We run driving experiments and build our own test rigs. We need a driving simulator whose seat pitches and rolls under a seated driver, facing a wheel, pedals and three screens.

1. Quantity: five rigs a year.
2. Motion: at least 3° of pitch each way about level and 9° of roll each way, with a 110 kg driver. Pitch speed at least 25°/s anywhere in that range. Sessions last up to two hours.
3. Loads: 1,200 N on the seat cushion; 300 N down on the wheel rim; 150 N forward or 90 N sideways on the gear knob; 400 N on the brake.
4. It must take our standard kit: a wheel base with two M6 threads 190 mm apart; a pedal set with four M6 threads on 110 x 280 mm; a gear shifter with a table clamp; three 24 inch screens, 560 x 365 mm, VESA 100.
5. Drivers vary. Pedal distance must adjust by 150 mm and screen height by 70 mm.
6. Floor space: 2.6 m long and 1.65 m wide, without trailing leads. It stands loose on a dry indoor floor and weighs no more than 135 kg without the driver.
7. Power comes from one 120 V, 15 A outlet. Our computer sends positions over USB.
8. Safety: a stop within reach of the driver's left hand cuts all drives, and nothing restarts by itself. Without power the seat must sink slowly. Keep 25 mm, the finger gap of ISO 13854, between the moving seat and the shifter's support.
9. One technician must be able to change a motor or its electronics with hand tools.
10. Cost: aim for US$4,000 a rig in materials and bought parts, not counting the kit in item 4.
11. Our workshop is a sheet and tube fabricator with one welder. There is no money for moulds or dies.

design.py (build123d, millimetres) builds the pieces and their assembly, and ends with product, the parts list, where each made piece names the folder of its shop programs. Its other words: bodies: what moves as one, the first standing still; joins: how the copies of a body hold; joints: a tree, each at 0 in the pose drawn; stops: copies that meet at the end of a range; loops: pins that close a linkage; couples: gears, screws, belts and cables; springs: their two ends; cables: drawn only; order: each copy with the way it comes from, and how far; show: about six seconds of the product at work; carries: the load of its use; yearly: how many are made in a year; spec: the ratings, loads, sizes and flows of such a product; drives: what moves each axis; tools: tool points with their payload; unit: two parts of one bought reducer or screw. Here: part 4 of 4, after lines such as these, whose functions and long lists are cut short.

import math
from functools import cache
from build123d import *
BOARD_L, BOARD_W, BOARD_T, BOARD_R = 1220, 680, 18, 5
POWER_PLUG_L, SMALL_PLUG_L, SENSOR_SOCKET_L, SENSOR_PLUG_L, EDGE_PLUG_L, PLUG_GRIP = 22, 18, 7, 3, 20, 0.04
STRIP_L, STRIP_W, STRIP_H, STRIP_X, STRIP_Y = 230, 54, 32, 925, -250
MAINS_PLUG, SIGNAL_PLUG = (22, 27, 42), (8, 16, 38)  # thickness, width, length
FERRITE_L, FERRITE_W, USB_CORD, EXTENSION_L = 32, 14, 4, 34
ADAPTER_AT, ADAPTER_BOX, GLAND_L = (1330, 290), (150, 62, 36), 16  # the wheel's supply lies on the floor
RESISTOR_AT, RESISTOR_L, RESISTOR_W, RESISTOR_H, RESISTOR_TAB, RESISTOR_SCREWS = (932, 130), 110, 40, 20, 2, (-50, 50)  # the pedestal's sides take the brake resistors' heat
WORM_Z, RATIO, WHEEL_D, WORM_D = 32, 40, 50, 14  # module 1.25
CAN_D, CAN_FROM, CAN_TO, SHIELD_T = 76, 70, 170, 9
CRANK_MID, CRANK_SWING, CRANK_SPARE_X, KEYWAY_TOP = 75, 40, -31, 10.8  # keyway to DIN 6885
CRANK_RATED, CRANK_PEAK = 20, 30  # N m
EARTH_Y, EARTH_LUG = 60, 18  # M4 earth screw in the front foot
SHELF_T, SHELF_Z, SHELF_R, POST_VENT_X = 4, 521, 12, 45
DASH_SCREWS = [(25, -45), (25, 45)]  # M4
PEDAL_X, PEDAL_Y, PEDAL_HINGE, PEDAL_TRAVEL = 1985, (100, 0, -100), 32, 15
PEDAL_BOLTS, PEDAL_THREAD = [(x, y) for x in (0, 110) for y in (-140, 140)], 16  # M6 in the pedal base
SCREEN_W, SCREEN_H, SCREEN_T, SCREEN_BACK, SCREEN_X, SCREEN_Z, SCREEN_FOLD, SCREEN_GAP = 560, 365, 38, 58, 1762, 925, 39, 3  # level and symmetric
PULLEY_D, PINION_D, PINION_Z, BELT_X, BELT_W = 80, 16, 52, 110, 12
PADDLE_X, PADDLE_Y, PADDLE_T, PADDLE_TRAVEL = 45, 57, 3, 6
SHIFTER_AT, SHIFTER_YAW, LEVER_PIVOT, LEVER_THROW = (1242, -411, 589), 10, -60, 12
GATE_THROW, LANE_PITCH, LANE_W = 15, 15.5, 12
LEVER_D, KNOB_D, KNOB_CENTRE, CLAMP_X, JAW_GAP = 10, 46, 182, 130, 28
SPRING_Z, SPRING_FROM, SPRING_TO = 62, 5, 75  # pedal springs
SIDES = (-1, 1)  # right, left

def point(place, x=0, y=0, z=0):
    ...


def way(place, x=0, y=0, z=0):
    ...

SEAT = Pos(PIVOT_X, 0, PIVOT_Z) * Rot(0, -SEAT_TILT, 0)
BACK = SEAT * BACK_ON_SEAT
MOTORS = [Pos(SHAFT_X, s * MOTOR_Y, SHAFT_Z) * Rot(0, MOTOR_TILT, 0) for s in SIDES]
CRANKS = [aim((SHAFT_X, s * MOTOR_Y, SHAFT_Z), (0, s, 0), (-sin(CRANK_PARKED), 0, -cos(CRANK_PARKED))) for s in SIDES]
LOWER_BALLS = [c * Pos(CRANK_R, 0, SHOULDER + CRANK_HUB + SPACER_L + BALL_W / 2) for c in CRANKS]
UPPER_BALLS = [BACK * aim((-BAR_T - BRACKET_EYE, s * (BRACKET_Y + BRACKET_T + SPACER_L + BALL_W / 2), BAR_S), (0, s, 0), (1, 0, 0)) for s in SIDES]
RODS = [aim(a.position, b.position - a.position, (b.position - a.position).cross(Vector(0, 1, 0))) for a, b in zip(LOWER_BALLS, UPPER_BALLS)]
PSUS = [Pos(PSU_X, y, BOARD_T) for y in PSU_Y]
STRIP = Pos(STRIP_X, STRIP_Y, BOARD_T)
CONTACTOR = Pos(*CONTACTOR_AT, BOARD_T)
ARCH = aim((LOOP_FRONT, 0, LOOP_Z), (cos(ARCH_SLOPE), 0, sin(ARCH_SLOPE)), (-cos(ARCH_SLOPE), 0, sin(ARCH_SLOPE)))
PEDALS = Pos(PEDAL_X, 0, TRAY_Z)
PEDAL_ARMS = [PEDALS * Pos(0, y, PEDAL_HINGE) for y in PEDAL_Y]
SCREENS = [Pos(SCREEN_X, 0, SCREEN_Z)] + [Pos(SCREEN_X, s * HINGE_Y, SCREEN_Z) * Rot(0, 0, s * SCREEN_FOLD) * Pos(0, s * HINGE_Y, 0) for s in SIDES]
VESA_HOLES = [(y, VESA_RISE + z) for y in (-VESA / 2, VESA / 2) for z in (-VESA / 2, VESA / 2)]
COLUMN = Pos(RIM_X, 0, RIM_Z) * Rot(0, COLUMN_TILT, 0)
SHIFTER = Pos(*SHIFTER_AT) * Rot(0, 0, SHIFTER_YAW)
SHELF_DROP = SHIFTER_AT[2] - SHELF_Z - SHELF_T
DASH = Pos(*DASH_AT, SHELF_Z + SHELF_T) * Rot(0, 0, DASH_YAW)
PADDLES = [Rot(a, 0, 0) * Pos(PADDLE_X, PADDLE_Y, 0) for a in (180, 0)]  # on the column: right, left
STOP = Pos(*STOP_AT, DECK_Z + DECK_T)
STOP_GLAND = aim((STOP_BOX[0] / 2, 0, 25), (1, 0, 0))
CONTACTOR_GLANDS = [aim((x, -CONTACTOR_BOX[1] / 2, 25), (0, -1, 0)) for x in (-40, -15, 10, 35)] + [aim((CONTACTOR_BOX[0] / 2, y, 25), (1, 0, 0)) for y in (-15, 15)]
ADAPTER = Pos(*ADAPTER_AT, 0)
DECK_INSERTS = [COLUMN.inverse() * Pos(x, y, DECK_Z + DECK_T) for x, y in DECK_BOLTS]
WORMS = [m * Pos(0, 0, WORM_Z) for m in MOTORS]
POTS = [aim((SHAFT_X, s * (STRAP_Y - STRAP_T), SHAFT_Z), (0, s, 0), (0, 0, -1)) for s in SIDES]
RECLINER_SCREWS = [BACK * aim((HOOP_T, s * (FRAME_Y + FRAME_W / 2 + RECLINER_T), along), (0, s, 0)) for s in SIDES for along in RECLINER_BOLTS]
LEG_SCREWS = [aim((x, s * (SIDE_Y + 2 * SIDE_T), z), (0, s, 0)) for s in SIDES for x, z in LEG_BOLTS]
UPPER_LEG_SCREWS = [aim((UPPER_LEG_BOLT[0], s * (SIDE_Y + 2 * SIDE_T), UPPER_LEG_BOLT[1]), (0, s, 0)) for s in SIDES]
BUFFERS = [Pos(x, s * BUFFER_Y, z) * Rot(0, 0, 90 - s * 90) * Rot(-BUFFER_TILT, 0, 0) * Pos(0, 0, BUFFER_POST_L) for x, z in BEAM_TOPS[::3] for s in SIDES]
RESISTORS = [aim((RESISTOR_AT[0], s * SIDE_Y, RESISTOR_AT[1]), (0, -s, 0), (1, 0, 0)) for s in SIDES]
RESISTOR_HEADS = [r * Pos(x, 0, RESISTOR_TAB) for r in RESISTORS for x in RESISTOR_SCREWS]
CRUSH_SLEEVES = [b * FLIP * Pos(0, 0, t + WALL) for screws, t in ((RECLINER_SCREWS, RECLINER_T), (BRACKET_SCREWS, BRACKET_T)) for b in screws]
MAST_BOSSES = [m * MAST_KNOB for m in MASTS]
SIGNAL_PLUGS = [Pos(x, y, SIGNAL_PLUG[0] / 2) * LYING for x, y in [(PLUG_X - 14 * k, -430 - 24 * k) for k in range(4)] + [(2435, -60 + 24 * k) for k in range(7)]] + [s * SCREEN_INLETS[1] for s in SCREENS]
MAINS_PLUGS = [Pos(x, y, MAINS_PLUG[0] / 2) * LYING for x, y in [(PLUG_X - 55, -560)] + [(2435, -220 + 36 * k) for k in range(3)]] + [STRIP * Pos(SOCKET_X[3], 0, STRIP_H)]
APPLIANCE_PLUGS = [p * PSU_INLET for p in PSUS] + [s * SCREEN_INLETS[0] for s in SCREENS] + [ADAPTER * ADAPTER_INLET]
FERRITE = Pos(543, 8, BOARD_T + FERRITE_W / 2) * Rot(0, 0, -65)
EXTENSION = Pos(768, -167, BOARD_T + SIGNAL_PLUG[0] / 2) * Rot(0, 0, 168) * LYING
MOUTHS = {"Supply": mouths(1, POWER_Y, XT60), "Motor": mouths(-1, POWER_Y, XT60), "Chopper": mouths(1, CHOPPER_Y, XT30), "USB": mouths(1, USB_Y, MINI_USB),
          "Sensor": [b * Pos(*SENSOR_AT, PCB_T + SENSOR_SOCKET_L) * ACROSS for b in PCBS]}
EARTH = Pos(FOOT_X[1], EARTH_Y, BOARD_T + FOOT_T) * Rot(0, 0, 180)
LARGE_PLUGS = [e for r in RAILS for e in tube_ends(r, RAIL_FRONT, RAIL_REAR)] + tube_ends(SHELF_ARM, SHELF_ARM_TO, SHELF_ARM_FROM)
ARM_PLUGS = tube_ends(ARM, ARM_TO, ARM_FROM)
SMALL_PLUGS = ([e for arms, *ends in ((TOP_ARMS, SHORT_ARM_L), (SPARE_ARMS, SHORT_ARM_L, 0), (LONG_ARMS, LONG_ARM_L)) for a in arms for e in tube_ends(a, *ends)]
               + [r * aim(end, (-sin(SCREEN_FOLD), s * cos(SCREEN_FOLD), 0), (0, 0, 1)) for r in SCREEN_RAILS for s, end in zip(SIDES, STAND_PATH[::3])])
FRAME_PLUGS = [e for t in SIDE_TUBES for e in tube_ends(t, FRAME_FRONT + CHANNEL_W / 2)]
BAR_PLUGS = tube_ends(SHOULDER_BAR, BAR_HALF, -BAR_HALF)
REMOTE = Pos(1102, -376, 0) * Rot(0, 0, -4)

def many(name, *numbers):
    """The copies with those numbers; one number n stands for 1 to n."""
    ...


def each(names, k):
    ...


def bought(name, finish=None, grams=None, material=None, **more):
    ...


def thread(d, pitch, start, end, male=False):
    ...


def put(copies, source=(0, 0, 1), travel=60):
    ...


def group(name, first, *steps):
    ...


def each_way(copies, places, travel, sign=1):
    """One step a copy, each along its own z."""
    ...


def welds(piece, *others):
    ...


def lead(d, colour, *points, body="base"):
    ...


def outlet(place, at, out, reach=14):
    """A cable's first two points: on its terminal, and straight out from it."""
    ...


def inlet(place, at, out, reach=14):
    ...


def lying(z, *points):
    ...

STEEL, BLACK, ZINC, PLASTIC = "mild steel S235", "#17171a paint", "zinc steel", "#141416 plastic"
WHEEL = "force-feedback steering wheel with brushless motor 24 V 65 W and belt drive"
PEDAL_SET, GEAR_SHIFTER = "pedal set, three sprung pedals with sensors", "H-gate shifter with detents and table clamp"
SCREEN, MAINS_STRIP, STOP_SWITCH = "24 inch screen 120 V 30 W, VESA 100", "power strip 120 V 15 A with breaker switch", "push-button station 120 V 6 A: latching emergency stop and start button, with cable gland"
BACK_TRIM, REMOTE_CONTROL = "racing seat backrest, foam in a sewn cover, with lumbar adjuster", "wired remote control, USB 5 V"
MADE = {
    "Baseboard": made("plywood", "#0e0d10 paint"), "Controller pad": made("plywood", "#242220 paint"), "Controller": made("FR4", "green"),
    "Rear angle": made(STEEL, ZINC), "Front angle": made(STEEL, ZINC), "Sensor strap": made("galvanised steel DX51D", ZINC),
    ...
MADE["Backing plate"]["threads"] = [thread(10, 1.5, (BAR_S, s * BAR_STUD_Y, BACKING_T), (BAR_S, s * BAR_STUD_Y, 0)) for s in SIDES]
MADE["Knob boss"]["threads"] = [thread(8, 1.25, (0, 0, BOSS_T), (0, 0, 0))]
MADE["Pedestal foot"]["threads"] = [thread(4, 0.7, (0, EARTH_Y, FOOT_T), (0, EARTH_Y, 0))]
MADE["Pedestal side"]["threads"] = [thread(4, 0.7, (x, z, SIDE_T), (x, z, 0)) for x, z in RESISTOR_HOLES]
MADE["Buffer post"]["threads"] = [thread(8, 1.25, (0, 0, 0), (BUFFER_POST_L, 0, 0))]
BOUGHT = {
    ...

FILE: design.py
    "Start button": bought(STOP_SWITCH, "green plastic", 15), "Contactor box": bought("two-pole contactor 120 V 20 A with hold-in contact, in its box with cable glands", "dark grey plastic", 520),
    "Wheel adapter": bought("power adapter 120 V to 24 V 6.5 A, inlet C14", PLASTIC, 550),
    "Brake resistor": bought("brake resistor 0.33 ohm 100 W in an aluminium case, with thermal cut-out and lead", "aluminium", 170, "aluminium"),
    "Edge plug": bought("card-edge plug for a server supply, 12 V 60 A, keyed, with crimped leads and an enable link from PS_ON and PS_KILL to 0 V", PLASTIC, 25),
    "Supply socket": bought("board socket XT60PW-M, 60 A", PLASTIC, 4), "Supply plug": bought("cable plug XT60H-F, 60 A", PLASTIC, 5),
    "Motor socket": bought("board socket XT60PW-F, 60 A", "#2456c8 plastic", 4), "Motor plug": bought("cable plug XT60H-M, 60 A", "#2456c8 plastic", 5),
    "Chopper socket": bought("board socket XT30PW-F, 30 A", PLASTIC, 2), "Chopper plug": bought("cable plug XT30U-M, 30 A", PLASTIC, 2),
    "USB socket": bought("board socket USB mini-B", "steel", 1), "USB plug": bought("moulded plug USB mini-B", "white plastic", 4),
    "Sensor socket": bought("board socket JST XH, 3 poles", "white plastic", 0.4), "Sensor plug": bought("cable plug JST XH, 3 poles", "white plastic", 0.4),
    "Ferrite": bought("ferrite sleeve for a 4 mm lead", "white plastic", 14), "Extension socket": bought("moulded USB socket of a lead", PLASTIC, 10), "Extension plug": bought("moulded USB plug of a lead", "white plastic", 10),
    "Remote": bought(REMOTE_CONTROL, PLASTIC, 80), "Remote lamp": bought(REMOTE_CONTROL, "#35e04a plastic", 0.1),
    "Signal plug": bought("moulded plug of a USB or video lead", PLASTIC, 10), "Mains plug": bought("moulded mains plug NEMA 5-15P with cord grip", PLASTIC, 35),
    "Appliance plug": bought("moulded plug IEC 60320 C13 with cord grip", PLASTIC, 30), "Large tube plug": bought("ribbed insert for square tube 30 x 30", PLASTIC, 4, "LDPE"),
    "Small tube plug": bought("ribbed insert for square tube 25 x 25 x 1.5", PLASTIC, 3, "LDPE"), "Bar plug": bought("ribbed insert for tube 50 x 20", PLASTIC, 5, "LDPE"),
    "Frame plug": bought("ribbed insert for tube 40 x 20", PLASTIC, 3, "LDPE"), "Arm plug": bought("ribbed insert for square tube 30 x 30 x 3", PLASTIC, 4, "LDPE"),
    "Screen": bought(SCREEN, PLASTIC, 2500, threads=[thread(4, 0.7, (SCREEN_BACK, y, z), (SCREEN_BACK - 10, y, z)) for y, z in VESA_HOLES]), "Screen panel": bought(SCREEN, "white plastic", 1300),
    "Head tracker": bought("head-tracking camera with screen clip, USB 5 V", PLASTIC, 60), "Webcam": bought("webcam with screen clip, USB 5 V", PLASTIC, 90),
    "Wheel shell": bought(WHEEL, PLASTIC, 800, threads=[thread(6, 1, point(p), point(p, z=14)) for p in DECK_INSERTS]),
    "Wheel motor cover": bought(WHEEL, "#d49478 paint", 150), "Wheel chassis": bought(WHEEL, ZINC, 600), "Column bearing": bought(WHEEL, "steel", 39),
    "Steering column": bought(WHEEL, "dark grey plastic", 380), "Wheel rim": bought(WHEEL, "#1c1a19 rubber", 1200), "Shift paddle": bought(WHEEL, "aluminium", 60),
    "Wheel motor": bought(WHEEL, "aluminium", 750), "Wheel rotor": bought(WHEEL, "steel", 400), "Wheel belt": bought(WHEEL, "black rubber", 8),
    "Wheel fan": bought(WHEEL, PLASTIC, 15), "Wheel board": bought(WHEEL, "green plastic", 90), "Wheel lamp": bought(WHEEL, "#ff3a1e plastic", 0.1),
    "Pedal base": bought(PEDAL_SET, "#2c2622 paint", 5600, threads=[thread(6, 1, (x, y, 0), (x, y, PEDAL_THREAD)) for x, y in PEDAL_BOLTS]), "Pedal arm": bought(PEDAL_SET, BLACK, 280), "Pedal pad": bought(PEDAL_SET, "aluminium", 80),
    "Throttle pad": bought(PEDAL_SET, "aluminium", 100), "Pedal spring": bought(PEDAL_SET, "steel", 35, "spring steel"),
    "Shifter body": bought(GEAR_SHIFTER, BLACK, 650, threads=[thread(8, 1.25, (CLAMP_X, 0, -SHELF_DROP - SHELF_T - JAW_GAP), (CLAMP_X, 0, -SHELF_DROP - SHELF_T - JAW_GAP - 12))]),
    "Shifter drum": bought(GEAR_SHIFTER, "#8f8a80 steel", 420), "Shifter gate": bought(GEAR_SHIFTER, "chrome", 150), "Gear lever": bought(GEAR_SHIFTER, "chrome", 200), "Shifter gimbal": bought(GEAR_SHIFTER, "steel", 40),
    "Gear knob": bought(GEAR_SHIFTER, PLASTIC, 60), "Clamp screw": bought(GEAR_SHIFTER, PLASTIC, 60, threads=[thread(8, 1.25, (0, 0, -6), (0, 0, -76), True)]),
    "Dash box": bought("button and display box, 5 V", "#1d191b plastic", 600, threads=[thread(4, 0.7, (x, y, 0), (x, y, 9)) for x, y in DASH_SCREWS]),
}

HANDS = (("right", 1), ("left", 2))
X, Y, Z = Vector(1, 0, 0), Vector(0, 1, 0), Vector(0, 0, 1)
SEAT_UP, BACK_UP, BACK_REAR = way(SEAT, z=1), way(BACK, z=1), way(BACK, -1)
ROD_DIRECTIONS = [way(r, z=1) for r in RODS]


def gearmotor(k):
    return (each(("Gear case", "Worm wheel", "Output shaft", "Drive shield", "Motor can", "Brush shield", "Brush holder", "Armature", "Armature winding"), k)
            + [f"{name}-{2 * k - j}" for name in ("Gear cover", "Output bearing", "Shaft seal", "Magnet") for j in (1, 0)] + many("Armature bearing", 3 * k - 2, 3 * k - 1, 3 * k))


def pushrod_steps(side, k):
    up = ROD_DIRECTIONS[k - 1]
    steps = [put(f"Tube insert-{k}", -up), put(f"Tube insert-{k + 2}", up)]
    for n, out in ((k, -up), (k + 2, up)):
        steps += [put(f"Rod stud-{n}", out, 120), put(f"Jam nut-{n}", out, 90), put(f"Jam nut-{n + 4}", out), put(each(("Rod end", "Rod end ball"), n), out)]
    return group(f"{side} pushrod", f"Pushrod tube-{k}", *steps)


def pin_steps(side, k):
    """On the bench each bolt takes its washer and outer spacer, passes its ball and takes the inner spacer, so that no piece is loose when the rod goes on."""
    out = Y * SIDES[k - 1]
    pins = [group(f"{side} {name} pin", f"{name.capitalize()} pin bolt-{k}", put(f"{washer}-{k}", -out, 80), put(f"Cone spacer-{n + 4}", -out, 80))
            for name, washer, n in (("crank", "Crank pin washer", k), ("shoulder", "Keeper washer", k + 2))]
    return [*pins, group(f"{side} pinned rod", f"@{side} pushrod", *[put(f"@{pin['group']}", out, 70) for pin in pins], put(many("Cone spacer", k, k + 2), -out, 40))]


def drive_steps(side, k):
    out, pair = Y * SIDES[k - 1], (2 * k - 1, 2 * k)
    flat, pinch, feet = way(CRANKS[k - 1], -1), way(CRANKS[k - 1], y=1), (*pair, 2 * k + 3, 2 * k + 4)
    return [put(many("Rear angle", *pair) + many("Front angle", *pair)), put(many("Safety washer M6", *feet)), put(many("Angle screw", *feet)),
            put(gearmotor(k), Z, 120), put(many("Lug bolt", k, k + 2), out), put(many("Lug nut", k, k + 2), -out, 20),
            put(f"Crank key-{k}", -flat, 10), put(f"Crank-{k}", out, 30), put(f"Safety washer M8-{k + 16}", pinch, 10), put(f"Crank screw-{k}", pinch, 35),
            put(f"Coupling-{k}", -out, 30),
            group(f"{side} sensor", f"Sensor strap-{k}", put(each(("Sensor", "Sensor shaft"), k), -out, 40), put(f"Sensor nut-{k}", out, 40)),
            put(f"@{side} sensor", -out, 30), put(many("Strap screw", *pair), Z, 25), put(many("Set screw", *pair), flat, 15)]


def linkage_steps(side, k):
    out = Y * SIDES[k - 1]
    return [put(f"@{side} pinned rod", out, 80), put(f"Shoulder pin washer-{k}", -out, 25), put(f"Shoulder pin nut-{k}", -out, 25)]


def plug_steps(k):
    return [put(f"{name} plug-{k}", way(places[k - 1], z=1), 10) for name, places in MOUTHS.items()]


def screen_steps(k):
    return [put(each(("Screen", "Screen panel"), k), Z, 400), put(many("Screen screw", *range(4 * k - 3, 4 * k + 1)), way(SCREENS[k - 1], 1), 20),
            put([f"Appliance plug-{k + 2}", f"Signal plug-{k + 11}"], way(SCREENS[k - 1], 1), 20)]


WHEEL_PARTS = each(("Wheel shell", "Wheel motor cover", "Wheel chassis", "Steering column", "Wheel rim", "Wheel motor", "Wheel rotor", "Wheel belt", "Wheel fan", "Wheel board", "Wheel lamp"), 1) + many("Column bearing", 2) + many("Shift paddle", 2)
PEDAL_PARTS = ["Pedal base-1", "Throttle pad-1"] + many("Pedal arm", 3) + many("Pedal pad", 2) + many("Pedal spring", 3)
PEDAL_NAMES = ("clutch", "brake", "throttle")

# Tightening: M6 8, M8 18, M10 and M12 30 N m; 3 and 4 N m into the M6 and M8 T-nuts. Set screws and shoulder studs get thread locker. The mast bolts are pins, and their nuts are only run up snug.
ORDER = [
    group("board", "Baseboard-1", put(many("T-nut M6", 8) + many("T-nut M8", 4), -Z, 20), put(many("Board stiffener", 2), -Z, 25)),
    {"put": ["@board"]},
    group("pedestal weldment", "Pedestal side-1", put(many("Pedestal beam", 4), Y), put("Pedestal side-2", Y), put(many("Pedestal foot", 2), -Z), put("Pivot plate-1"), put(many("Buffer post", 4))),
    group("right leg", "Front leg-1", put("Arm socket-1", -Y), put("Knob boss-1", X, 20), put(many("Knob boss", 2, 3), -Y, 20)),
    group("pedestal", "@pedestal weldment", put(many("Flange yoke", 2) + many("Needle cup", 4) + ["Joint cross-1"]), put(many("Safety washer M8", 4), -Z, 10), put(many("Yoke screw", 4), -Z, 30),
          put("@right leg", -Y), put("Front leg-2", Y), *each_way(many("Leg bolt", 4) + many("Upper leg bolt", 2), LEG_SCREWS + UPPER_LEG_SCREWS, 30),
          *each_way(many("Leg nut", 6), LEG_SCREWS + UPPER_LEG_SCREWS, 20, -1), *each_way(many("Buffer", 4), BUFFERS, 20),
          *each_way(many("Brake resistor", 2), RESISTORS, 30), *each_way(many("Resistor screw", 4), RESISTOR_HEADS, 25)),
    put("@pedestal", Z, 100), put(many("Safety washer M8", 9, 10, 11, 12), Z, 10), put(many("Foot bolt", 4), Z, 30), *[put(f"Earth {name}-1", Z, 15) for name in ("lock washer", "lug", "screw")],
    *[group(f"supply {k}", f"Power supply-{k}", put(f"Appliance plug-{k}", X, 20), put(f"Edge plug-{k}", -X, 20)) for k in (1, 2)], put("@supply 1", -X, 100), put("@supply 2", -X, 100),
    put(["Power strip-1", "Strip switch-1"]), put("Contactor box-1"), put(many("Unit screw", 8), Z, 25), put("Mains plug-5", Z, 20),
    group("carrier", "Carrier plate-1", put(many("Carrier rail", 2), SEAT_UP)),
    group("seat frame", "Seat side tube-1", put(many("Seat channel", 2), Y), put("Seat side tube-2", Y), put("Seat pan-1", SEAT_UP), put(many("Weld nut", 4), SEAT_UP, 20),
          put("Recliner plate-1", -Y), put("Recliner plate-2", Y), put("Thigh hoop-1", SEAT_UP)),
    group("seat base", "@carrier", put("@seat frame", SEAT_UP), put(many("Safety washer M8", 13, 14, 15, 16), -SEAT_UP, 40), put(many("Seat bolt", 4), -SEAT_UP, 60), *each_way(many("Large tube plug", 4), LARGE_PLUGS, 20),
          *each_way(many("Frame plug", 2), FRAME_PLUGS, 20)),
    # Until the rods are on, the seat lies on its buffers
    put("@seat base", SEAT_UP), put(many("Safety washer M8", 5, 6, 7, 8), SEAT_UP, 90), put(many("Yoke screw", 5, 6, 7, 8), SEAT_UP, 90), put("Cushion-1", SEAT_UP, 250),
    group("back frame", "Back hoop-1", put(many("Back rung", 4), BACK_REAR), put("Backing plate-1", BACK_REAR)),
    put("@back frame", BACK_UP, 150), *each_way(many("Recliner bolt", 4), RECLINER_SCREWS, 50), *each_way(many("Crush sleeve", 4), CRUSH_SLEEVES, 40),
    *each_way(many("Recliner nut", 4), RECLINER_SCREWS, 20, -1),
    put(["Backrest-1", "Lumbar knob-1"], BACK_UP, 720), put(many("Shoulder stud", 2), BACK_REAR, 90), put(many("Shoulder sleeve", 2), BACK_REAR, 80),
    group("shoulder bar", "Shoulder bar-1", put(many("Rod bracket", 2), BACK_REAR), put(many("Bracket bolt", 4), BACK_REAR, 50), put(many("Crush sleeve", 5, 6, 7, 8), -BACK_REAR, 40),
          put(many("Bracket nut", 4), -BACK_REAR, 20), *each_way(many("Bar plug", 2), BAR_PLUGS, 20)),
    put("@shoulder bar", BACK_REAR, 70), put(many("Shoulder washer", 2), BACK_REAR, 35), put(many("Shoulder nut", 2), BACK_REAR, 35),
    *[step for side, k in HANDS for step in drive_steps(side, k)],
    *[group(f"{side} controller", f"Controller-{k}", put([f"{name} socket-{k}" for name in MOUTHS], Z, 10)) for side, k in HANDS],
    put("Controller pad-1"), put(many("Pad screw", 4), Z, 35), put(many("Board spacer", 8), Z, 10), *[put(f"@{side} controller", Z, 20) for side, _ in HANDS], put(many("Controller screw", 8), Z, 25),
    *plug_steps(1), *plug_steps(2),
    *[step for side, k in HANDS for step in (pushrod_steps(side, k), *pin_steps(side, k))],
    *[step for side, k in HANDS for step in linkage_steps(side, k)],
    put("Rear guard-1"), *[put(f"Side guard-{k}", Y * SIDES[k - 1], 80) for _, k in HANDS], put(many("Guard screw", 12), Z, 25),
    group("cockpit weldment", "Front loop-1", put("Rear loop-1", -X), put("Pedal tray-1", Z, 30), put("Wheel arch-1", way(ARCH, 1)), put("Right brace-1", way(ARCH, 1), 60), put("Left brace-1", way(ARCH, 1), 60),
          put(many("Deck rib", 2)), put("Wheel deck-1"), put(many("Stand post", 2)), put(many("Post collar", 2), Z, 340), put("Tie bar-1")),
    group("cockpit", "@cockpit weldment", put(many("Glide", 6), -Z, 20), {"put": PEDAL_PARTS, "path": [[0, 0, 32], [-900, 0, 0]]}, put(many("Pedal screw", 4), -Z, 60)),
    put("@cockpit", X, 100), put("Leg bolt-5", Y, 30), put("Leg nut-7", -Y, 20),
    put(WHEEL_PARTS, Z, 100), put(many("Deck screw", 2), -Z, 25), put(["Stop box-1", "Stop button-1", "Start button-1"]), put(many("Stop screw", 2), -Z, 20),
    group("screen stand", many("Stand mast", 2), put(many("Short stand arm", 2)), put(["Short stand arm-3", "Long stand arm-1"], -Y), put(["Short stand arm-4", "Long stand arm-2"], Y),
          *each_way(many("Knob boss", 4, 5), MAST_BOSSES, 20), put(many("Screen rail", 2), -X), *[put(f"Screen plate-{k}", way(s, -1)) for k, s in enumerate(SCREENS, 1)]),
    group("plugged stand", "@screen stand", *each_way(many("Small tube plug", len(SMALL_PLUGS)), SMALL_PLUGS, 20)),
    put("@plugged stand", Z, 300), put(many("Mast bolt", 2), X, 60), put(many("Mast nut", 2), -X, 20), *each_way(many("Star knob", 2, 3), MAST_BOSSES, 30),
    *[step for k in (1, 2, 3) for step in screen_steps(k)], put(["Head tracker-1", "Webcam-1"], Z, 40),
    group("shifter arm", "Shifter arm-1", put("Arm stub-1", -Z), put("Shelf post-1"), put("Shelf arm-1"), put("Shelf-1"), *each_way(many("Large tube plug", 5, 6) + many("Arm plug", 2), LARGE_PLUGS[4:] + ARM_PLUGS, 20)),
    {"put": ["@shifter arm"], "path": [[0, 0, 72], [0, -200, 0]]}, put("Star knob-1", X, 30), put(many("Side screw", 2), -Y, 25),
    {"put": ["Dash box-1"], "path": [[0, 0, 5], [0, -300, 0]]}, put(many("Dash screw", 2), -Z, 20),
    put(each(("Shifter body", "Shifter drum", "Shifter gate", "Shifter gimbal", "Gear lever", "Gear knob", "Clamp screw"), 1), -Y, 100),
    group("adapter", "Wheel adapter-1", put("Appliance plug-6", -X, 20)), put("@adapter", Y, 100), group("extension", "Extension socket-1", put("Extension plug-1", way(EXTENSION, z=1), 20)), put("@extension", Z, 30),
    put(["Remote-1", "Remote lamp-1"], Z, 30), put(["Ferrite-1"] + many("Signal plug", 11) + many("Mains plug", 4), Z, 30),
]

PLUGGED = {"Large tube": many("Carrier rail", 1, 1, 2, 2) + many("Shelf arm", 1, 1), "Arm": many("Shifter arm", 1, 1), "Bar": many("Shoulder bar", 1, 1), "Frame": many("Seat side tube", 2),
           "Small tube": many("Short stand arm", 1, 2, 3, 3, 4, 4) + many("Long stand arm", 2) + many("Screen rail", 1, 1, 2, 2),
           "Appliance": many("Power supply", 2) + many("Screen", 3) + ["Wheel adapter-1"], "Edge": many("Power supply", 2), "Extension": ["Extension socket-1"],
           **{name: many(f"{name} socket", 2) for name in MOUTHS}}
JOINS = [  # MIG welds, made in a jig before the coat: butt welds between the loops, tacks on the weld nuts, fillets elsewhere
    *[["Baseboard-1", nut, "press"] for nut in many("T-nut M6", 8) + many("T-nut M8", 4)],  # they are driven in and hold by prongs that aren't drawn
    *[w for side in many("Pedestal side", 2) for w in welds(side, *many("Pedestal beam", 4), *many("Pedestal foot", 2))], *welds("Pivot plate-1", *many("Pedestal beam", 2, 3)),
    *welds("Pedestal beam-1", *many("Buffer post", 2)), *welds("Pedestal beam-4", *many("Buffer post", 3, 4)),
    *[["Baseboard-1", tube, "glue"] for tube in many("Board stiffener", 2)],  # bedded in epoxy
    *welds("Arm socket-1", "Front leg-1", *many("Knob boss", 3)), *welds("Shifter arm-1", "Arm stub-1", "Shelf post-1"), *welds("Shelf arm-1", "Shelf post-1", "Shelf-1"),
    *[[f"Crank-{k}", f"Output shaft-{k}", "clamp"] for k in (1, 2)], *[[f"Controller-{k}", f"{name} socket-{k}", "solder"] for k in (1, 2) for name in MOUTHS],
    *welds("Carrier plate-1", *many("Carrier rail", 2)),
    *[w for k in (1, 2) for w in welds(f"Seat side tube-{k}", *many("Seat channel", 2), f"Recliner plate-{k}", "Thigh hoop-1") + welds(f"Seat channel-{k}", "Seat pan-1", *many("Weld nut", 2 * k - 1, 2 * k))],
    *welds("Back hoop-1", "Backing plate-1", *many("Back rung", 4)), ["Cushion-1", "Seat pan-1", "glue"],
    *[w for k in (1, 2) for w in welds(f"Pushrod tube-{k}", *many("Tube insert", k, k + 2))],
    *welds("Rear loop-1", "Front loop-1", "Right brace-1", "Left brace-1", "Tie bar-1", "Pedal tray-1"), *welds("Front loop-1", "Pedal tray-1"),
    *welds("Wheel arch-1", "Front loop-1", "Right brace-1", "Left brace-1", *many("Deck rib", 2), *many("Stand post", 2)), *welds("Wheel deck-1", *many("Deck rib", 2)),
    *[w for k in (1, 2) for w in welds(f"Stand mast-{k}", *many("Short stand arm", k, k + 2), f"Long stand arm-{k}", f"Knob boss-{k + 3}") + welds(f"Stand post-{k}", f"Post collar-{k}")],
    *welds("Screen rail-1", *many("Long stand arm", 2), *many("Screen plate", 3)), *welds("Screen rail-2", *many("Short stand arm", 2), *many("Screen plate", 3)),
    *[[glide, loop, "snap"] for glide, loop in zip(many("Glide", 6), many("Rear loop", 1, 1, 1, 1) + many("Front loop", 1, 1))],
    # Tube plugs are pushed in and hold by ribs, electric plugs by their sockets' springs; they are drawn plain
    *[[f"{name} plug-{k}", host, "press"] for name, hosts in PLUGGED.items() for k, host in enumerate(hosts, 1)],
    *[[f"Signal plug-{k + 11}", f"Screen-{k}", "press"] for k in (1, 2, 3)], ["Mains plug-5", "Power strip-1", "press"],
    ["Extension socket-1", "Baseboard-1", "rests"], ["Head tracker-1", "Screen-1", "clamp"], ["Webcam-1", "Screen-2", "clamp"],
]

BODIES = {
    "base": [],
    "cross": ["Joint cross-1"],
    "seat": (each(("Carrier plate", "Seat pan", "Thigh hoop", "Back hoop", "Backing plate", "Cushion", "Backrest", "Lumbar knob", "Shoulder bar"), 1)
             + [c for name in ("Carrier rail", "Seat channel", "Seat side tube", "Recliner plate", "Shoulder sleeve", "Shoulder stud", "Shoulder washer", "Shoulder nut", "Rod bracket",
                               "Keeper washer", "Shoulder pin bolt", "Shoulder pin washer", "Shoulder pin nut", "Bar plug", "Frame plug") for c in many(name, 2)]
             + [c for name in ("Weld nut", "Seat bolt", "Recliner bolt", "Recliner nut", "Bracket bolt", "Bracket nut", "Large tube plug") for c in many(name, 4)]
             + ["Flange yoke-2"] + many("Needle cup", 3, 4) + many("Rod end ball", 3, 4) + many("Back rung", 4) + many("Yoke screw", 5, 6, 7, 8) + many("Cone spacer", 3, 4, 7, 8)
             + many("Crush sleeve", 8) + many("Safety washer M8", 5, 6, 7, 8, 13, 14, 15, 16)),
    **{f"{side} crank": each(("Crank", "Crank key", "Crank screw", "Output shaft", "Worm wheel", "Coupling", "Sensor shaft", "Crank pin washer", "Crank pin bolt", "Rod end ball"), k)
       + [f"Safety washer M8-{k + 16}"] + many("Cone spacer", k, k + 4) + many("Set screw", 2 * k - 1, 2 * k) for side, k in HANDS},
    **{f"{side} armature": each(("Armature", "Armature winding"), k) for side, k in HANDS},
    **{f"{side} rod": [f"Pushrod tube-{k}"] + [c for name in ("Rod end", "Tube insert", "Rod stud") for c in many(name, k, k + 2)] + many("Jam nut", k, k + 2, k + 4, k + 6) for side, k in HANDS},
    "steering wheel": ["Wheel rim-1", "Steering column-1"], "wheel rotor": ["Wheel rotor-1"], **{f"{side} paddle": [f"Shift paddle-{k}"] for side, k in HANDS},
    "gimbal": ["Shifter gimbal-1"], "gear lever": ["Gear lever-1", "Gear knob-1"],
    **{name: [f"Pedal arm-{k}", pad] for k, (name, pad) in enumerate(zip(PEDAL_NAMES, ("Pedal pad-1", "Pedal pad-2", "Throttle pad-1")), 1)},
}


def hinge(name, on, moves, place, axis, **more):
    return {"name": name, "type": "hinge", "on": on, "moves": moves, "at": list(place.position), "axis": list(axis), **more}


JOINTS = [
    *[hinge(f"{side} crank", "base", f"{side} crank", CRANKS[k - 1], -Y, range=[0, CRANK_MID + CRANK_SWING]) for side, k in HANDS],
    *[hinge(f"{side} armature", "base", f"{side} armature", WORMS[k - 1], way(MOTORS[0], 1)) for side, k in HANDS],
    # The rods, pitch and roll only follow the cranks, and list no range of their own. The controllers keep pitch within 0 to 9.4 degrees and roll within 10 either way;
    # one crank parked and the other at its top give 12.9 of roll. The rails meet the buffers only beyond that, and these hold a driver at 15 degrees of roll with the power off.
    *[{"name": f"{side} rod", "type": "ball", "on": f"{side} crank", "moves": f"{side} rod", "at": list(LOWER_BALLS[k - 1].position), "axis": list(Y)} for side, k in HANDS],
    hinge("pitch", "base", "cross", SEAT, Y), hinge("roll", "cross", "seat", SEAT, way(SEAT, 1)),
    hinge("steering", "base", "steering wheel", COLUMN, way(COLUMN, 1), range=[-540, 540]),
    hinge("wheel rotor", "base", "wheel rotor", COLUMN * Pos(BELT_X, 0, PINION_Z), way(COLUMN, 1)),
    *[hinge(name, "base", name, place, Y, range=[0, PEDAL_TRAVEL]) for name, place in zip(PEDAL_NAMES, PEDAL_ARMS)],
    *[hinge(f"{side} paddle", "base", f"{side} paddle", COLUMN * PADDLES[k - 1], way(COLUMN * PADDLES[k - 1], z=1), range=[0, PADDLE_TRAVEL], holds_by="hand") for side, k in HANDS],
    hinge("gate", "base", "gimbal", SHIFTER * Pos(0, 0, LEVER_PIVOT), way(SHIFTER, 1), range=[-GATE_THROW, GATE_THROW], holds_by=["Shifter drum-1", "Shifter gimbal-1"]),
    hinge("gear", "gimbal", "gear lever", SHIFTER * Pos(0, 0, LEVER_PIVOT), way(SHIFTER, y=1), range=[-LEVER_THROW, LEVER_THROW], holds_by=["Shifter gimbal-1", "Gear lever-1"]),
]

# Rails, loads and the cables that reach them:
#   120 V, 15 A from the wall: plug -> power strip with breaker switch -> contactor -> both supplies and the wheel's adapter (three cores each). The earth cores meet in its box, and one goes on to the pedestal.
#   The contactor's coil runs through a four-core lead to the stop and start buttons. The stop cuts all three drives, and after it or a power cut only the start button brings them back.
#   12 V, 47 A from each supply: edge plug, 4 mm2 red and green, XT60 -> its controller (two 25 A fuses side by side, full bridge limited to 40 A both ways, falling to 13 A at the parked pose) -> XT60, 4 mm2 pair -> its motor (27 A rated).
#   A link in each edge plug ties the supply's PS_ON and PS_KILL contacts to 0 V, so its 12 V comes up when the contactor closes, and only with the plug home.
#   From 13 V each controller's chopper feeds its brake resistor: 15 A fuse, XT30, two cores.
#   On a stop, a power cut or a fault the bridge first brakes the motor, on the energy that it returns. A relay then shorts it, so the seat sinks slowly to its parked pose, or on to its buffers if it is rolled.
#   5 V, 50 mA from each controller's regulator: JST plug, three cores -> its potentiometer, read at an analogue input. The left plug has its outer cores crossed, so both controllers are alike.
#   24 V, 6.5 A from the adapter: two cores -> the wheel's board, which drives its motor and fan and feeds the dash box.
#   USB 5 V from the computer, which is left out: both controllers, wheel, pedals, shifter, cameras and remote.
ON_BOARD = BOARD_T + 7
SUPPLY_ENDS = [[inlet(m, (0, y, POWER_PLUG_L), (0, 0, 1), 16) for y in (3.6, -3.6)] for m in MOUTHS["Supply"]]
MOTOR_STARTS = [[outlet(m, (0, y, POWER_PLUG_L), (0, 0, 1), 14) for y in (3.6, -3.6)] for m in MOUTHS["Motor"]]
CHOPPER_STARTS, USB_STARTS = [[outlet(m, (0, 0, SMALL_PLUG_L), (0, 0, 1), 12) for m in MOUTHS[name]] for name in ("Chopper", "USB")]
SENSOR_ENDS = [inlet(m, (0, 0, SENSOR_PLUG_L), (0, 0, 1), 16) for m in MOUTHS["Sensor"]]
BRUSHES = [[inlet(m, (CAN_TO + SHIELD_T + 3, y, WORM_Z - 18), (1, 0, 0), 16) for y in (7, -7)] for m in MOTORS]
CONTACTS = [[outlet(p, (-EDGE_PLUG_L, 20, z), (-1, 0, 0), 10) for z in (45, 20)] for p in PSUS]
RESISTOR_ENDS = [inlet(r, (30, s * RESISTOR_W / 2, 9), (0, s, 0), 20) for r, s in zip(RESISTORS, (1, -1))]
SENSOR_STARTS = [outlet(p, (17, 0, -13.7), (1, 0, 0), 14) for p in POTS]
PLUG_ENDS = [inlet(p, (0, 0, SIGNAL_PLUG[2]), (0, 0, 1), 25) for p in SIGNAL_PLUGS]
CORD_ENDS, APPLIANCE_ENDS = [[inlet(p, (0, 0, MAINS_PLUG[2]), (0, 0, 1), 25) for p in plugs] for plugs in (MAINS_PLUGS, APPLIANCE_PLUGS)]
GLAND_STARTS = [outlet(CONTACTOR * g, (0, 0, GLAND_L), (0, 0, 1), 25) for g in CONTACTOR_GLANDS]
CABLES = [
    lead(4.5, "red", *CONTACTS[0][0], (548, 14, 60), (520, 4, 48), *SUPPLY_ENDS[0][0]),
    lead(4.5, "#1f7a55", *CONTACTS[0][1], (548, 10, 37), (560, -30, 32), (561, -84, 26), (503, -129, 22), (451, -159, 22), (455, -100, 34), (502, -56, 52), (517, -7, 47), *SUPPLY_ENDS[0][1]),
    lead(4.5, "red", *CONTACTS[1][0], (560, 118, 60), (544, 94, 47), *SUPPLY_ENDS[1][0]),
    lead(4.5, "#1f7a55", *CONTACTS[1][1], (557, 132, 35), (506, 200, 24), (455, 188, 22), (385, 200, 22), (362, 160, 22), (420, 135, 24), (535, 143, 36), (553, 112, 39), *SUPPLY_ENDS[1][1]),
    lead(4.5, "red", *MOTOR_STARTS[0][0], (294, -6, 38), (296, -42, 34), (336, -100, 28), (372, -170, 40), (370, -222, 68), *BRUSHES[0][0]),
    lead(4.5, "#8a2a22", *MOTOR_STARTS[0][1], (296, -13, 41), (302, -48, 40), (375, -85, 34), (420, -140, 24), (408, -200, 34), (382, -240, 66), *BRUSHES[0][1]),
    lead(4.5, "red", *MOTOR_STARTS[1][0], (328, 107, 44), (335, 140, 44), (384, 164, 34), (390, 215, 52), (372, 242, 74), *BRUSHES[1][0]),
    lead(4.5, "#8a2a22", *MOTOR_STARTS[1][1], (326, 100, 44), (334, 140, 40), (372, 166, 34), (378, 205, 52), (366, 228, 73), *BRUSHES[1][1]),
    lead(3, "#d9846a", *SENSOR_STARTS[0], (184, -121, 56), (260, -120, 34), (325, -90, 44), (362, -60, 75), *SENSOR_ENDS[0]),
    lead(3, "#d9846a", *SENSOR_STARTS[1], (178, 134, 60), (235, 190, 66), (280, 170, 50), (308, 110, 28), (338, 62, 44), (390, 39, 78), *SENSOR_ENDS[1]),
    lead(6, "black", *CHOPPER_STARTS[0], (530, -42, 42), (580, -54, 24), *lying(ON_BOARD, (700, -60), (850, -75)), (915, -100, 42), (955, -146, 58), *RESISTOR_ENDS[0]),
    lead(6, "black", *CHOPPER_STARTS[1], (554, 71, 33), (574, 120, 23), *lying(ON_BOARD, (610, 156), (850, 160)), (905, 157, 40), (950, 160, 58), *RESISTOR_ENDS[1]),
    lead(USB_CORD, "white", *USB_STARTS[1], *[point(FERRITE, s * FERRITE_L / 2) for s in (-1.3, -1, 1, 1.3)], (552, -42, 24), (528, -61, 24), (487, -88, 23), (524, -115, 31), (570, -130, 22), (620, -112, 22),
         (632, -182, 22), (665, -240, 22), (755, -252, 22), (830, -215, 22), (872, -235, 22), (905, -305, 22), (1050, -312, 22), (1205, -300, 24), (1270, -320, 8),
         *lying(3, (1330, -368), (1420, -405), (1566, -423), (1685, -405), (1851, -415)), *PLUG_ENDS[0]),
    lead(USB_CORD, "black", *USB_STARTS[0], (530, -58, 36), (580, -84, 26), (660, -130, 24), *inlet(EXTENSION, (0, 0, -EXTENSION_L), (0, 0, -1))),
    lead(USB_CORD, "#d8d4cc", *outlet(EXTENSION, (0, 0, SIGNAL_PLUG[2]), (0, 0, 1)), (860, -192, 22), (910, -204, 22), *lying(22, (1000, -200), (1095, -196)), (1205, -214, 24),
         (1275, -280, 8), *lying(3, (1367, -385), (1480, -450), (1636, -485), (1810, -480)), *PLUG_ENDS[1]),
    lead(3, "black", *outlet(REMOTE, (52.5, 0, 8), (1, 0, 0)), *lying(8, (1277, -372), (1355, -340)), *lying(8, (1450, -400), (1530, -492)), *lying(3, (1793, -540)), *PLUG_ENDS[2]),
    lead(8, "black", *outlet(STRIP, (STRIP_L, -8, 14), (1, 0, 0), 30), (1240, -240, 24), (1300, -232, 8), *lying(5, (1420, -240), (1540, -300), (1660, -335)), (1790, -420, 13), (1900, -520, 13), *CORD_ENDS[0]),
    lead(7, "black", *CORD_ENDS[4][::-1], (1052, -241, 146), (1076, -225, 143), (1088, -208, 95), (1090, -165, 40), *lying(ON_BOARD, (1095, -60), (1105, 100)), *GLAND_STARTS[3][::-1]),
    lead(7, "black", *GLAND_STARTS[0], (1022, 140, 42), (995, 108, 42), *APPLIANCE_ENDS[1]),
    lead(7, "black", *GLAND_STARTS[1], (1054, 130, 34), (1046, 50, 34), (1005, 6, 40), *APPLIANCE_ENDS[0]),
    lead(3, "#7fa02a", *GLAND_STARTS[2], (1082, 130, 42), (1104, 72, 36), *inlet(EARTH, (EARTH_LUG, 0, 3), (1, 0, 0), 15)),
    lead(7, "black", *GLAND_STARTS[4], (1220, 276, 32), *APPLIANCE_ENDS[5]),

    lead(6, "black", *GLAND_STARTS[5], (1230, 325, 26), (1290, 340, 8), *lying(4, (1340, 345), (1470, 345), (1600, 345)), (1660, 332, 14), (1715, 305, 45), (1830, 255, 180), (1925, 215, 335), (1850, 202, 440), (1740, 200, 560), (1660, 188, 626),
         *inlet(STOP * STOP_GLAND, (0, 0, GLAND_L), (0, 0, 1), 25)),
    *[lead(d, "black", *start[::-1], *route, *end) for start, d, route, end in (
        (APPLIANCE_ENDS[2], 6, [(1932, -130, 800), (1990, -110, 560), (2120, -110, 340), (2260, -130, 130), (2323, -152, 30)], CORD_ENDS[2]),
        (PLUG_ENDS[11], 5, [(1926, 124, 791), (1990, 80, 580), (2130, 40, 380), (2260, 0, 130), (2330, -30, 16)], PLUG_ENDS[5]),
        (APPLIANCE_ENDS[3], 6, [(1638, -696, 815), (1750, -520, 700), (1920, -350, 560), (2080, -300, 360), (2230, -310, 130), (2310, -250, 24)], CORD_ENDS[1]),
        (PLUG_ENDS[12], 5, [(1819, -469, 807), (1940, -290, 660), (2090, -235, 450), (2240, -150, 220), (2328, -75, 20)], PLUG_ENDS[4]),
        (APPLIANCE_ENDS[4], 6, [(1887, 467, 828), (1975, 270, 790), (2040, 190, 560), (2220, 40, 230), (2319, -116, 36)], CORD_ENDS[3]),
        (PLUG_ENDS[13], 5, [(1703, 667, 840), (1830, 480, 860), (1985, 260, 820), (2070, 200, 560), (2240, 100, 190), (2328, 0, 16)], PLUG_ENDS[6]))],
    lead(3, "black", *outlet(SCREENS[0], (22, 0, SCREEN_H / 2 + 47), (1, 0, 0), 25), (1860, 0, 1110), (1890, -20, 1000), (1960, -40, 760), (2120, 0, 460), (2290, 20, 120), *PLUG_ENDS[7]),
    lead(3, "black", *outlet(SCREENS[1], (60, 130, SCREEN_H / 2 + 6), (1, 0, 0), 20), (1790, -420, 1080), (1860, -330, 970), (1900, -270, 840), (2000, -245, 620), (2200, -60, 330), (2310, 40, 60), *PLUG_ENDS[8]),
    lead(4, "black", *outlet(COLUMN, (295, -15, -42), (1, 0, 0), 25), (1760, -20, 624), (1790, -25, 580), (1850, -20, 490), (2020, 20, 360), (2220, 60, 150), (2320, 62, 20), *PLUG_ENDS[9]),
    lead(6, "black", *outlet(COLUMN, (295, 15, -42), (1, 0, 0), 25), (1762, 20, 626), (1794, 22, 580), (1855, 50, 490), (1930, 120, 400), (1930, 160, 290), (1800, 205, 130), (1720, 215, 62),
         (1650, 270, 54), (1590, 305, 30), *inlet(ADAPTER, (ADAPTER_BOX[0] + GLAND_L, 0, ADAPTER_BOX[2] / 2), (1, 0, 0), 25)),
    lead(4, "black", *outlet(PEDALS, (165, 60, 18), (1, 0, 0.5), 30), (2215, 80, 110), (2290, 90, 70), *PLUG_ENDS[10]),
    lead(4, "black", *outlet(SHIFTER, (150, 0, -20), (1, 0, 0), 15), (1428, -393, 565), (1440, -430, 546), (1452, -446, 490), (1470, -420, 400), (1530, -340, 200), (1580, -330, 30), *lying(14, (1660, -400), (1800, -450)), *PLUG_ENDS[3]),
    lead(3, "black", *outlet(DASH, (60, 0, 60), (1, 0, 0), 20), (1550, -240, 590), (1640, -175, 618), (1700, -125, 632), (1715, -70, 630), *inlet(COLUMN, (295, -30, -42), (1, 0, 0), 20)),
    lead(7, "black", *[point(SEAT, x, 0, z) for x, z in ((-216, 198), (-226, 184), (-232, 164), (-226, 142), (-207, 130))], body="seat"),  # the lumbar adjuster's cable
]

product = {
    "name": "Two-motor seat mover with driving cockpit",
    "yearly": 5,
    "pieces": {**{name: {"folder": name.lower().replace(" ", "_"), **piece} for name, piece in MADE.items()}, **BOUGHT},
    "bodies": BODIES,
    "joins": JOINS,
    "joints": JOINTS,
    "loops": [{"between": [f"{side} rod", "seat"], "type": "ball", "at": list(UPPER_BALLS[k - 1].position)} for side, k in HANDS],
    "couples": [*[{"follows": f"{side} armature", "drive": f"{side} crank", "ratio": RATIO, "between": each(("Armature", "Worm wheel"), k), "unit": True} for side, k in HANDS],
                {"follows": "wheel rotor", "drive": "steering", "between": ["Wheel rotor-1", "Steering column-1"], "belt": "Wheel belt-1"}],
    "stops": [*[{"joint": name, "at": at, "between": [f"Pedal arm-{k}", "Pedal base-1"]} for k, name in enumerate(PEDAL_NAMES, 1) for at in (0, PEDAL_TRAVEL)],
              *[{"joint": f"{side} paddle", "at": at, "between": [f"Shift paddle-{k}", "Wheel shell-1"]} for side, k in HANDS for at in (0, PADDLE_TRAVEL)],
              *[{"joint": name, "at": s * throw, "between": ["Gear lever-1", "Shifter body-1"]} for name, throw in (("gear", LEVER_THROW), ("gate", GATE_THROW)) for s in SIDES]],
    "springs": [{"copy": f"Pedal spring-{k}", "from": [name, list(point(a, SPRING_FROM, 0, SPRING_Z))], "to": ["base", list(point(a, SPRING_TO, 0, SPRING_Z))]} for k, (name, a) in enumerate(zip(PEDAL_NAMES, PEDAL_ARMS), 1)],
    # Cranks: 0.8 N m rated and 1.2 at the 40 A limit, through 40:1 at 65%. Steering: 0.6 and 1.1 N m through 5:1.
    "drives": [*[{"joint": f"{side} crank", "by": each(("Motor can", "Armature"), k), "rated": CRANK_RATED, "peak": CRANK_PEAK, "speed": 450} for side, k in HANDS],
               {"joint": "steering", "by": ["Wheel motor-1", "Wheel rotor-1"], "rated": 3, "peak": 5.5, "speed": 1200}],
    "tools": [{"on": "Cushion-1", "at": list(point(SEAT, 0, 0, 340)), "payload_kg": 110}],  # the driver's centre of mass, over the pivot
    "carries": [{"on": ["Cushion-1"], "newtons": 1200}],
    "cables": CABLES,
    "order": ORDER,
    "show": [
        {"move": {"right crank": CRANK_MID, "left crank": CRANK_MID, "clutch": PEDAL_TRAVEL, "gate": -GATE_THROW}, "seconds": 0.9},
        {"move": {"right crank": CRANK_MID - CRANK_SWING, "left crank": CRANK_MID - CRANK_SWING, "gear": LEVER_THROW - 1, "clutch": 0, "throttle": PEDAL_TRAVEL}, "seconds": 0.8},
        {"move": {"right crank": CRANK_MID + CRANK_SWING, "left crank": CRANK_MID + CRANK_SWING, "throttle": 0, "brake": PEDAL_TRAVEL, "gear": 0, "left paddle": PADDLE_TRAVEL}, "seconds": 1.0},
        {"move": {"right crank": CRANK_MID - CRANK_SWING, "left crank": CRANK_MID + CRANK_SWING, "steering": -120, "brake": 0, "gate": GATE_THROW, "left paddle": 0}, "seconds": 1.0},
        {"move": {"right crank": CRANK_MID + CRANK_SWING, "left crank": CRANK_MID - CRANK_SWING, "steering": 120, "throttle": 10, "gear": 1 - LEVER_THROW, "right paddle": PADDLE_TRAVEL}, "seconds": 1.2},
        {"move": {"right crank": CRANK_MID, "left crank": CRANK_MID, "steering": 0, "throttle": 0, "gear": 0, "right paddle": 0}, "seconds": 0.7},
        {"move": {"right crank": 0, "left crank": 0, "gate": 0}, "seconds": 0.8},
    ],
    "spec": {"grams": 108000, "volts": 120, "watts": 930, "mates": [["Screen plate-1", "VESA 100"]],  # the mass is an estimate, without the driver; all the watts pass the strip
             "loads": [*[{"joint": f"{side} crank", "newton_metres": CRANK_PEAK} for side, _ in HANDS], {"on": "Wheel rim-1", "newtons": 300, "way": [0, 0, -1]},
                       {"on": "Gear knob-1", "newtons": 150, "way": [1, 0, 0]}, {"on": "Gear knob-1", "newtons": 90, "way": [0, -1, 0]}, {"on": "Pedal pad-2", "newtons": 400, "way": [1, 0, 0]}]},
}
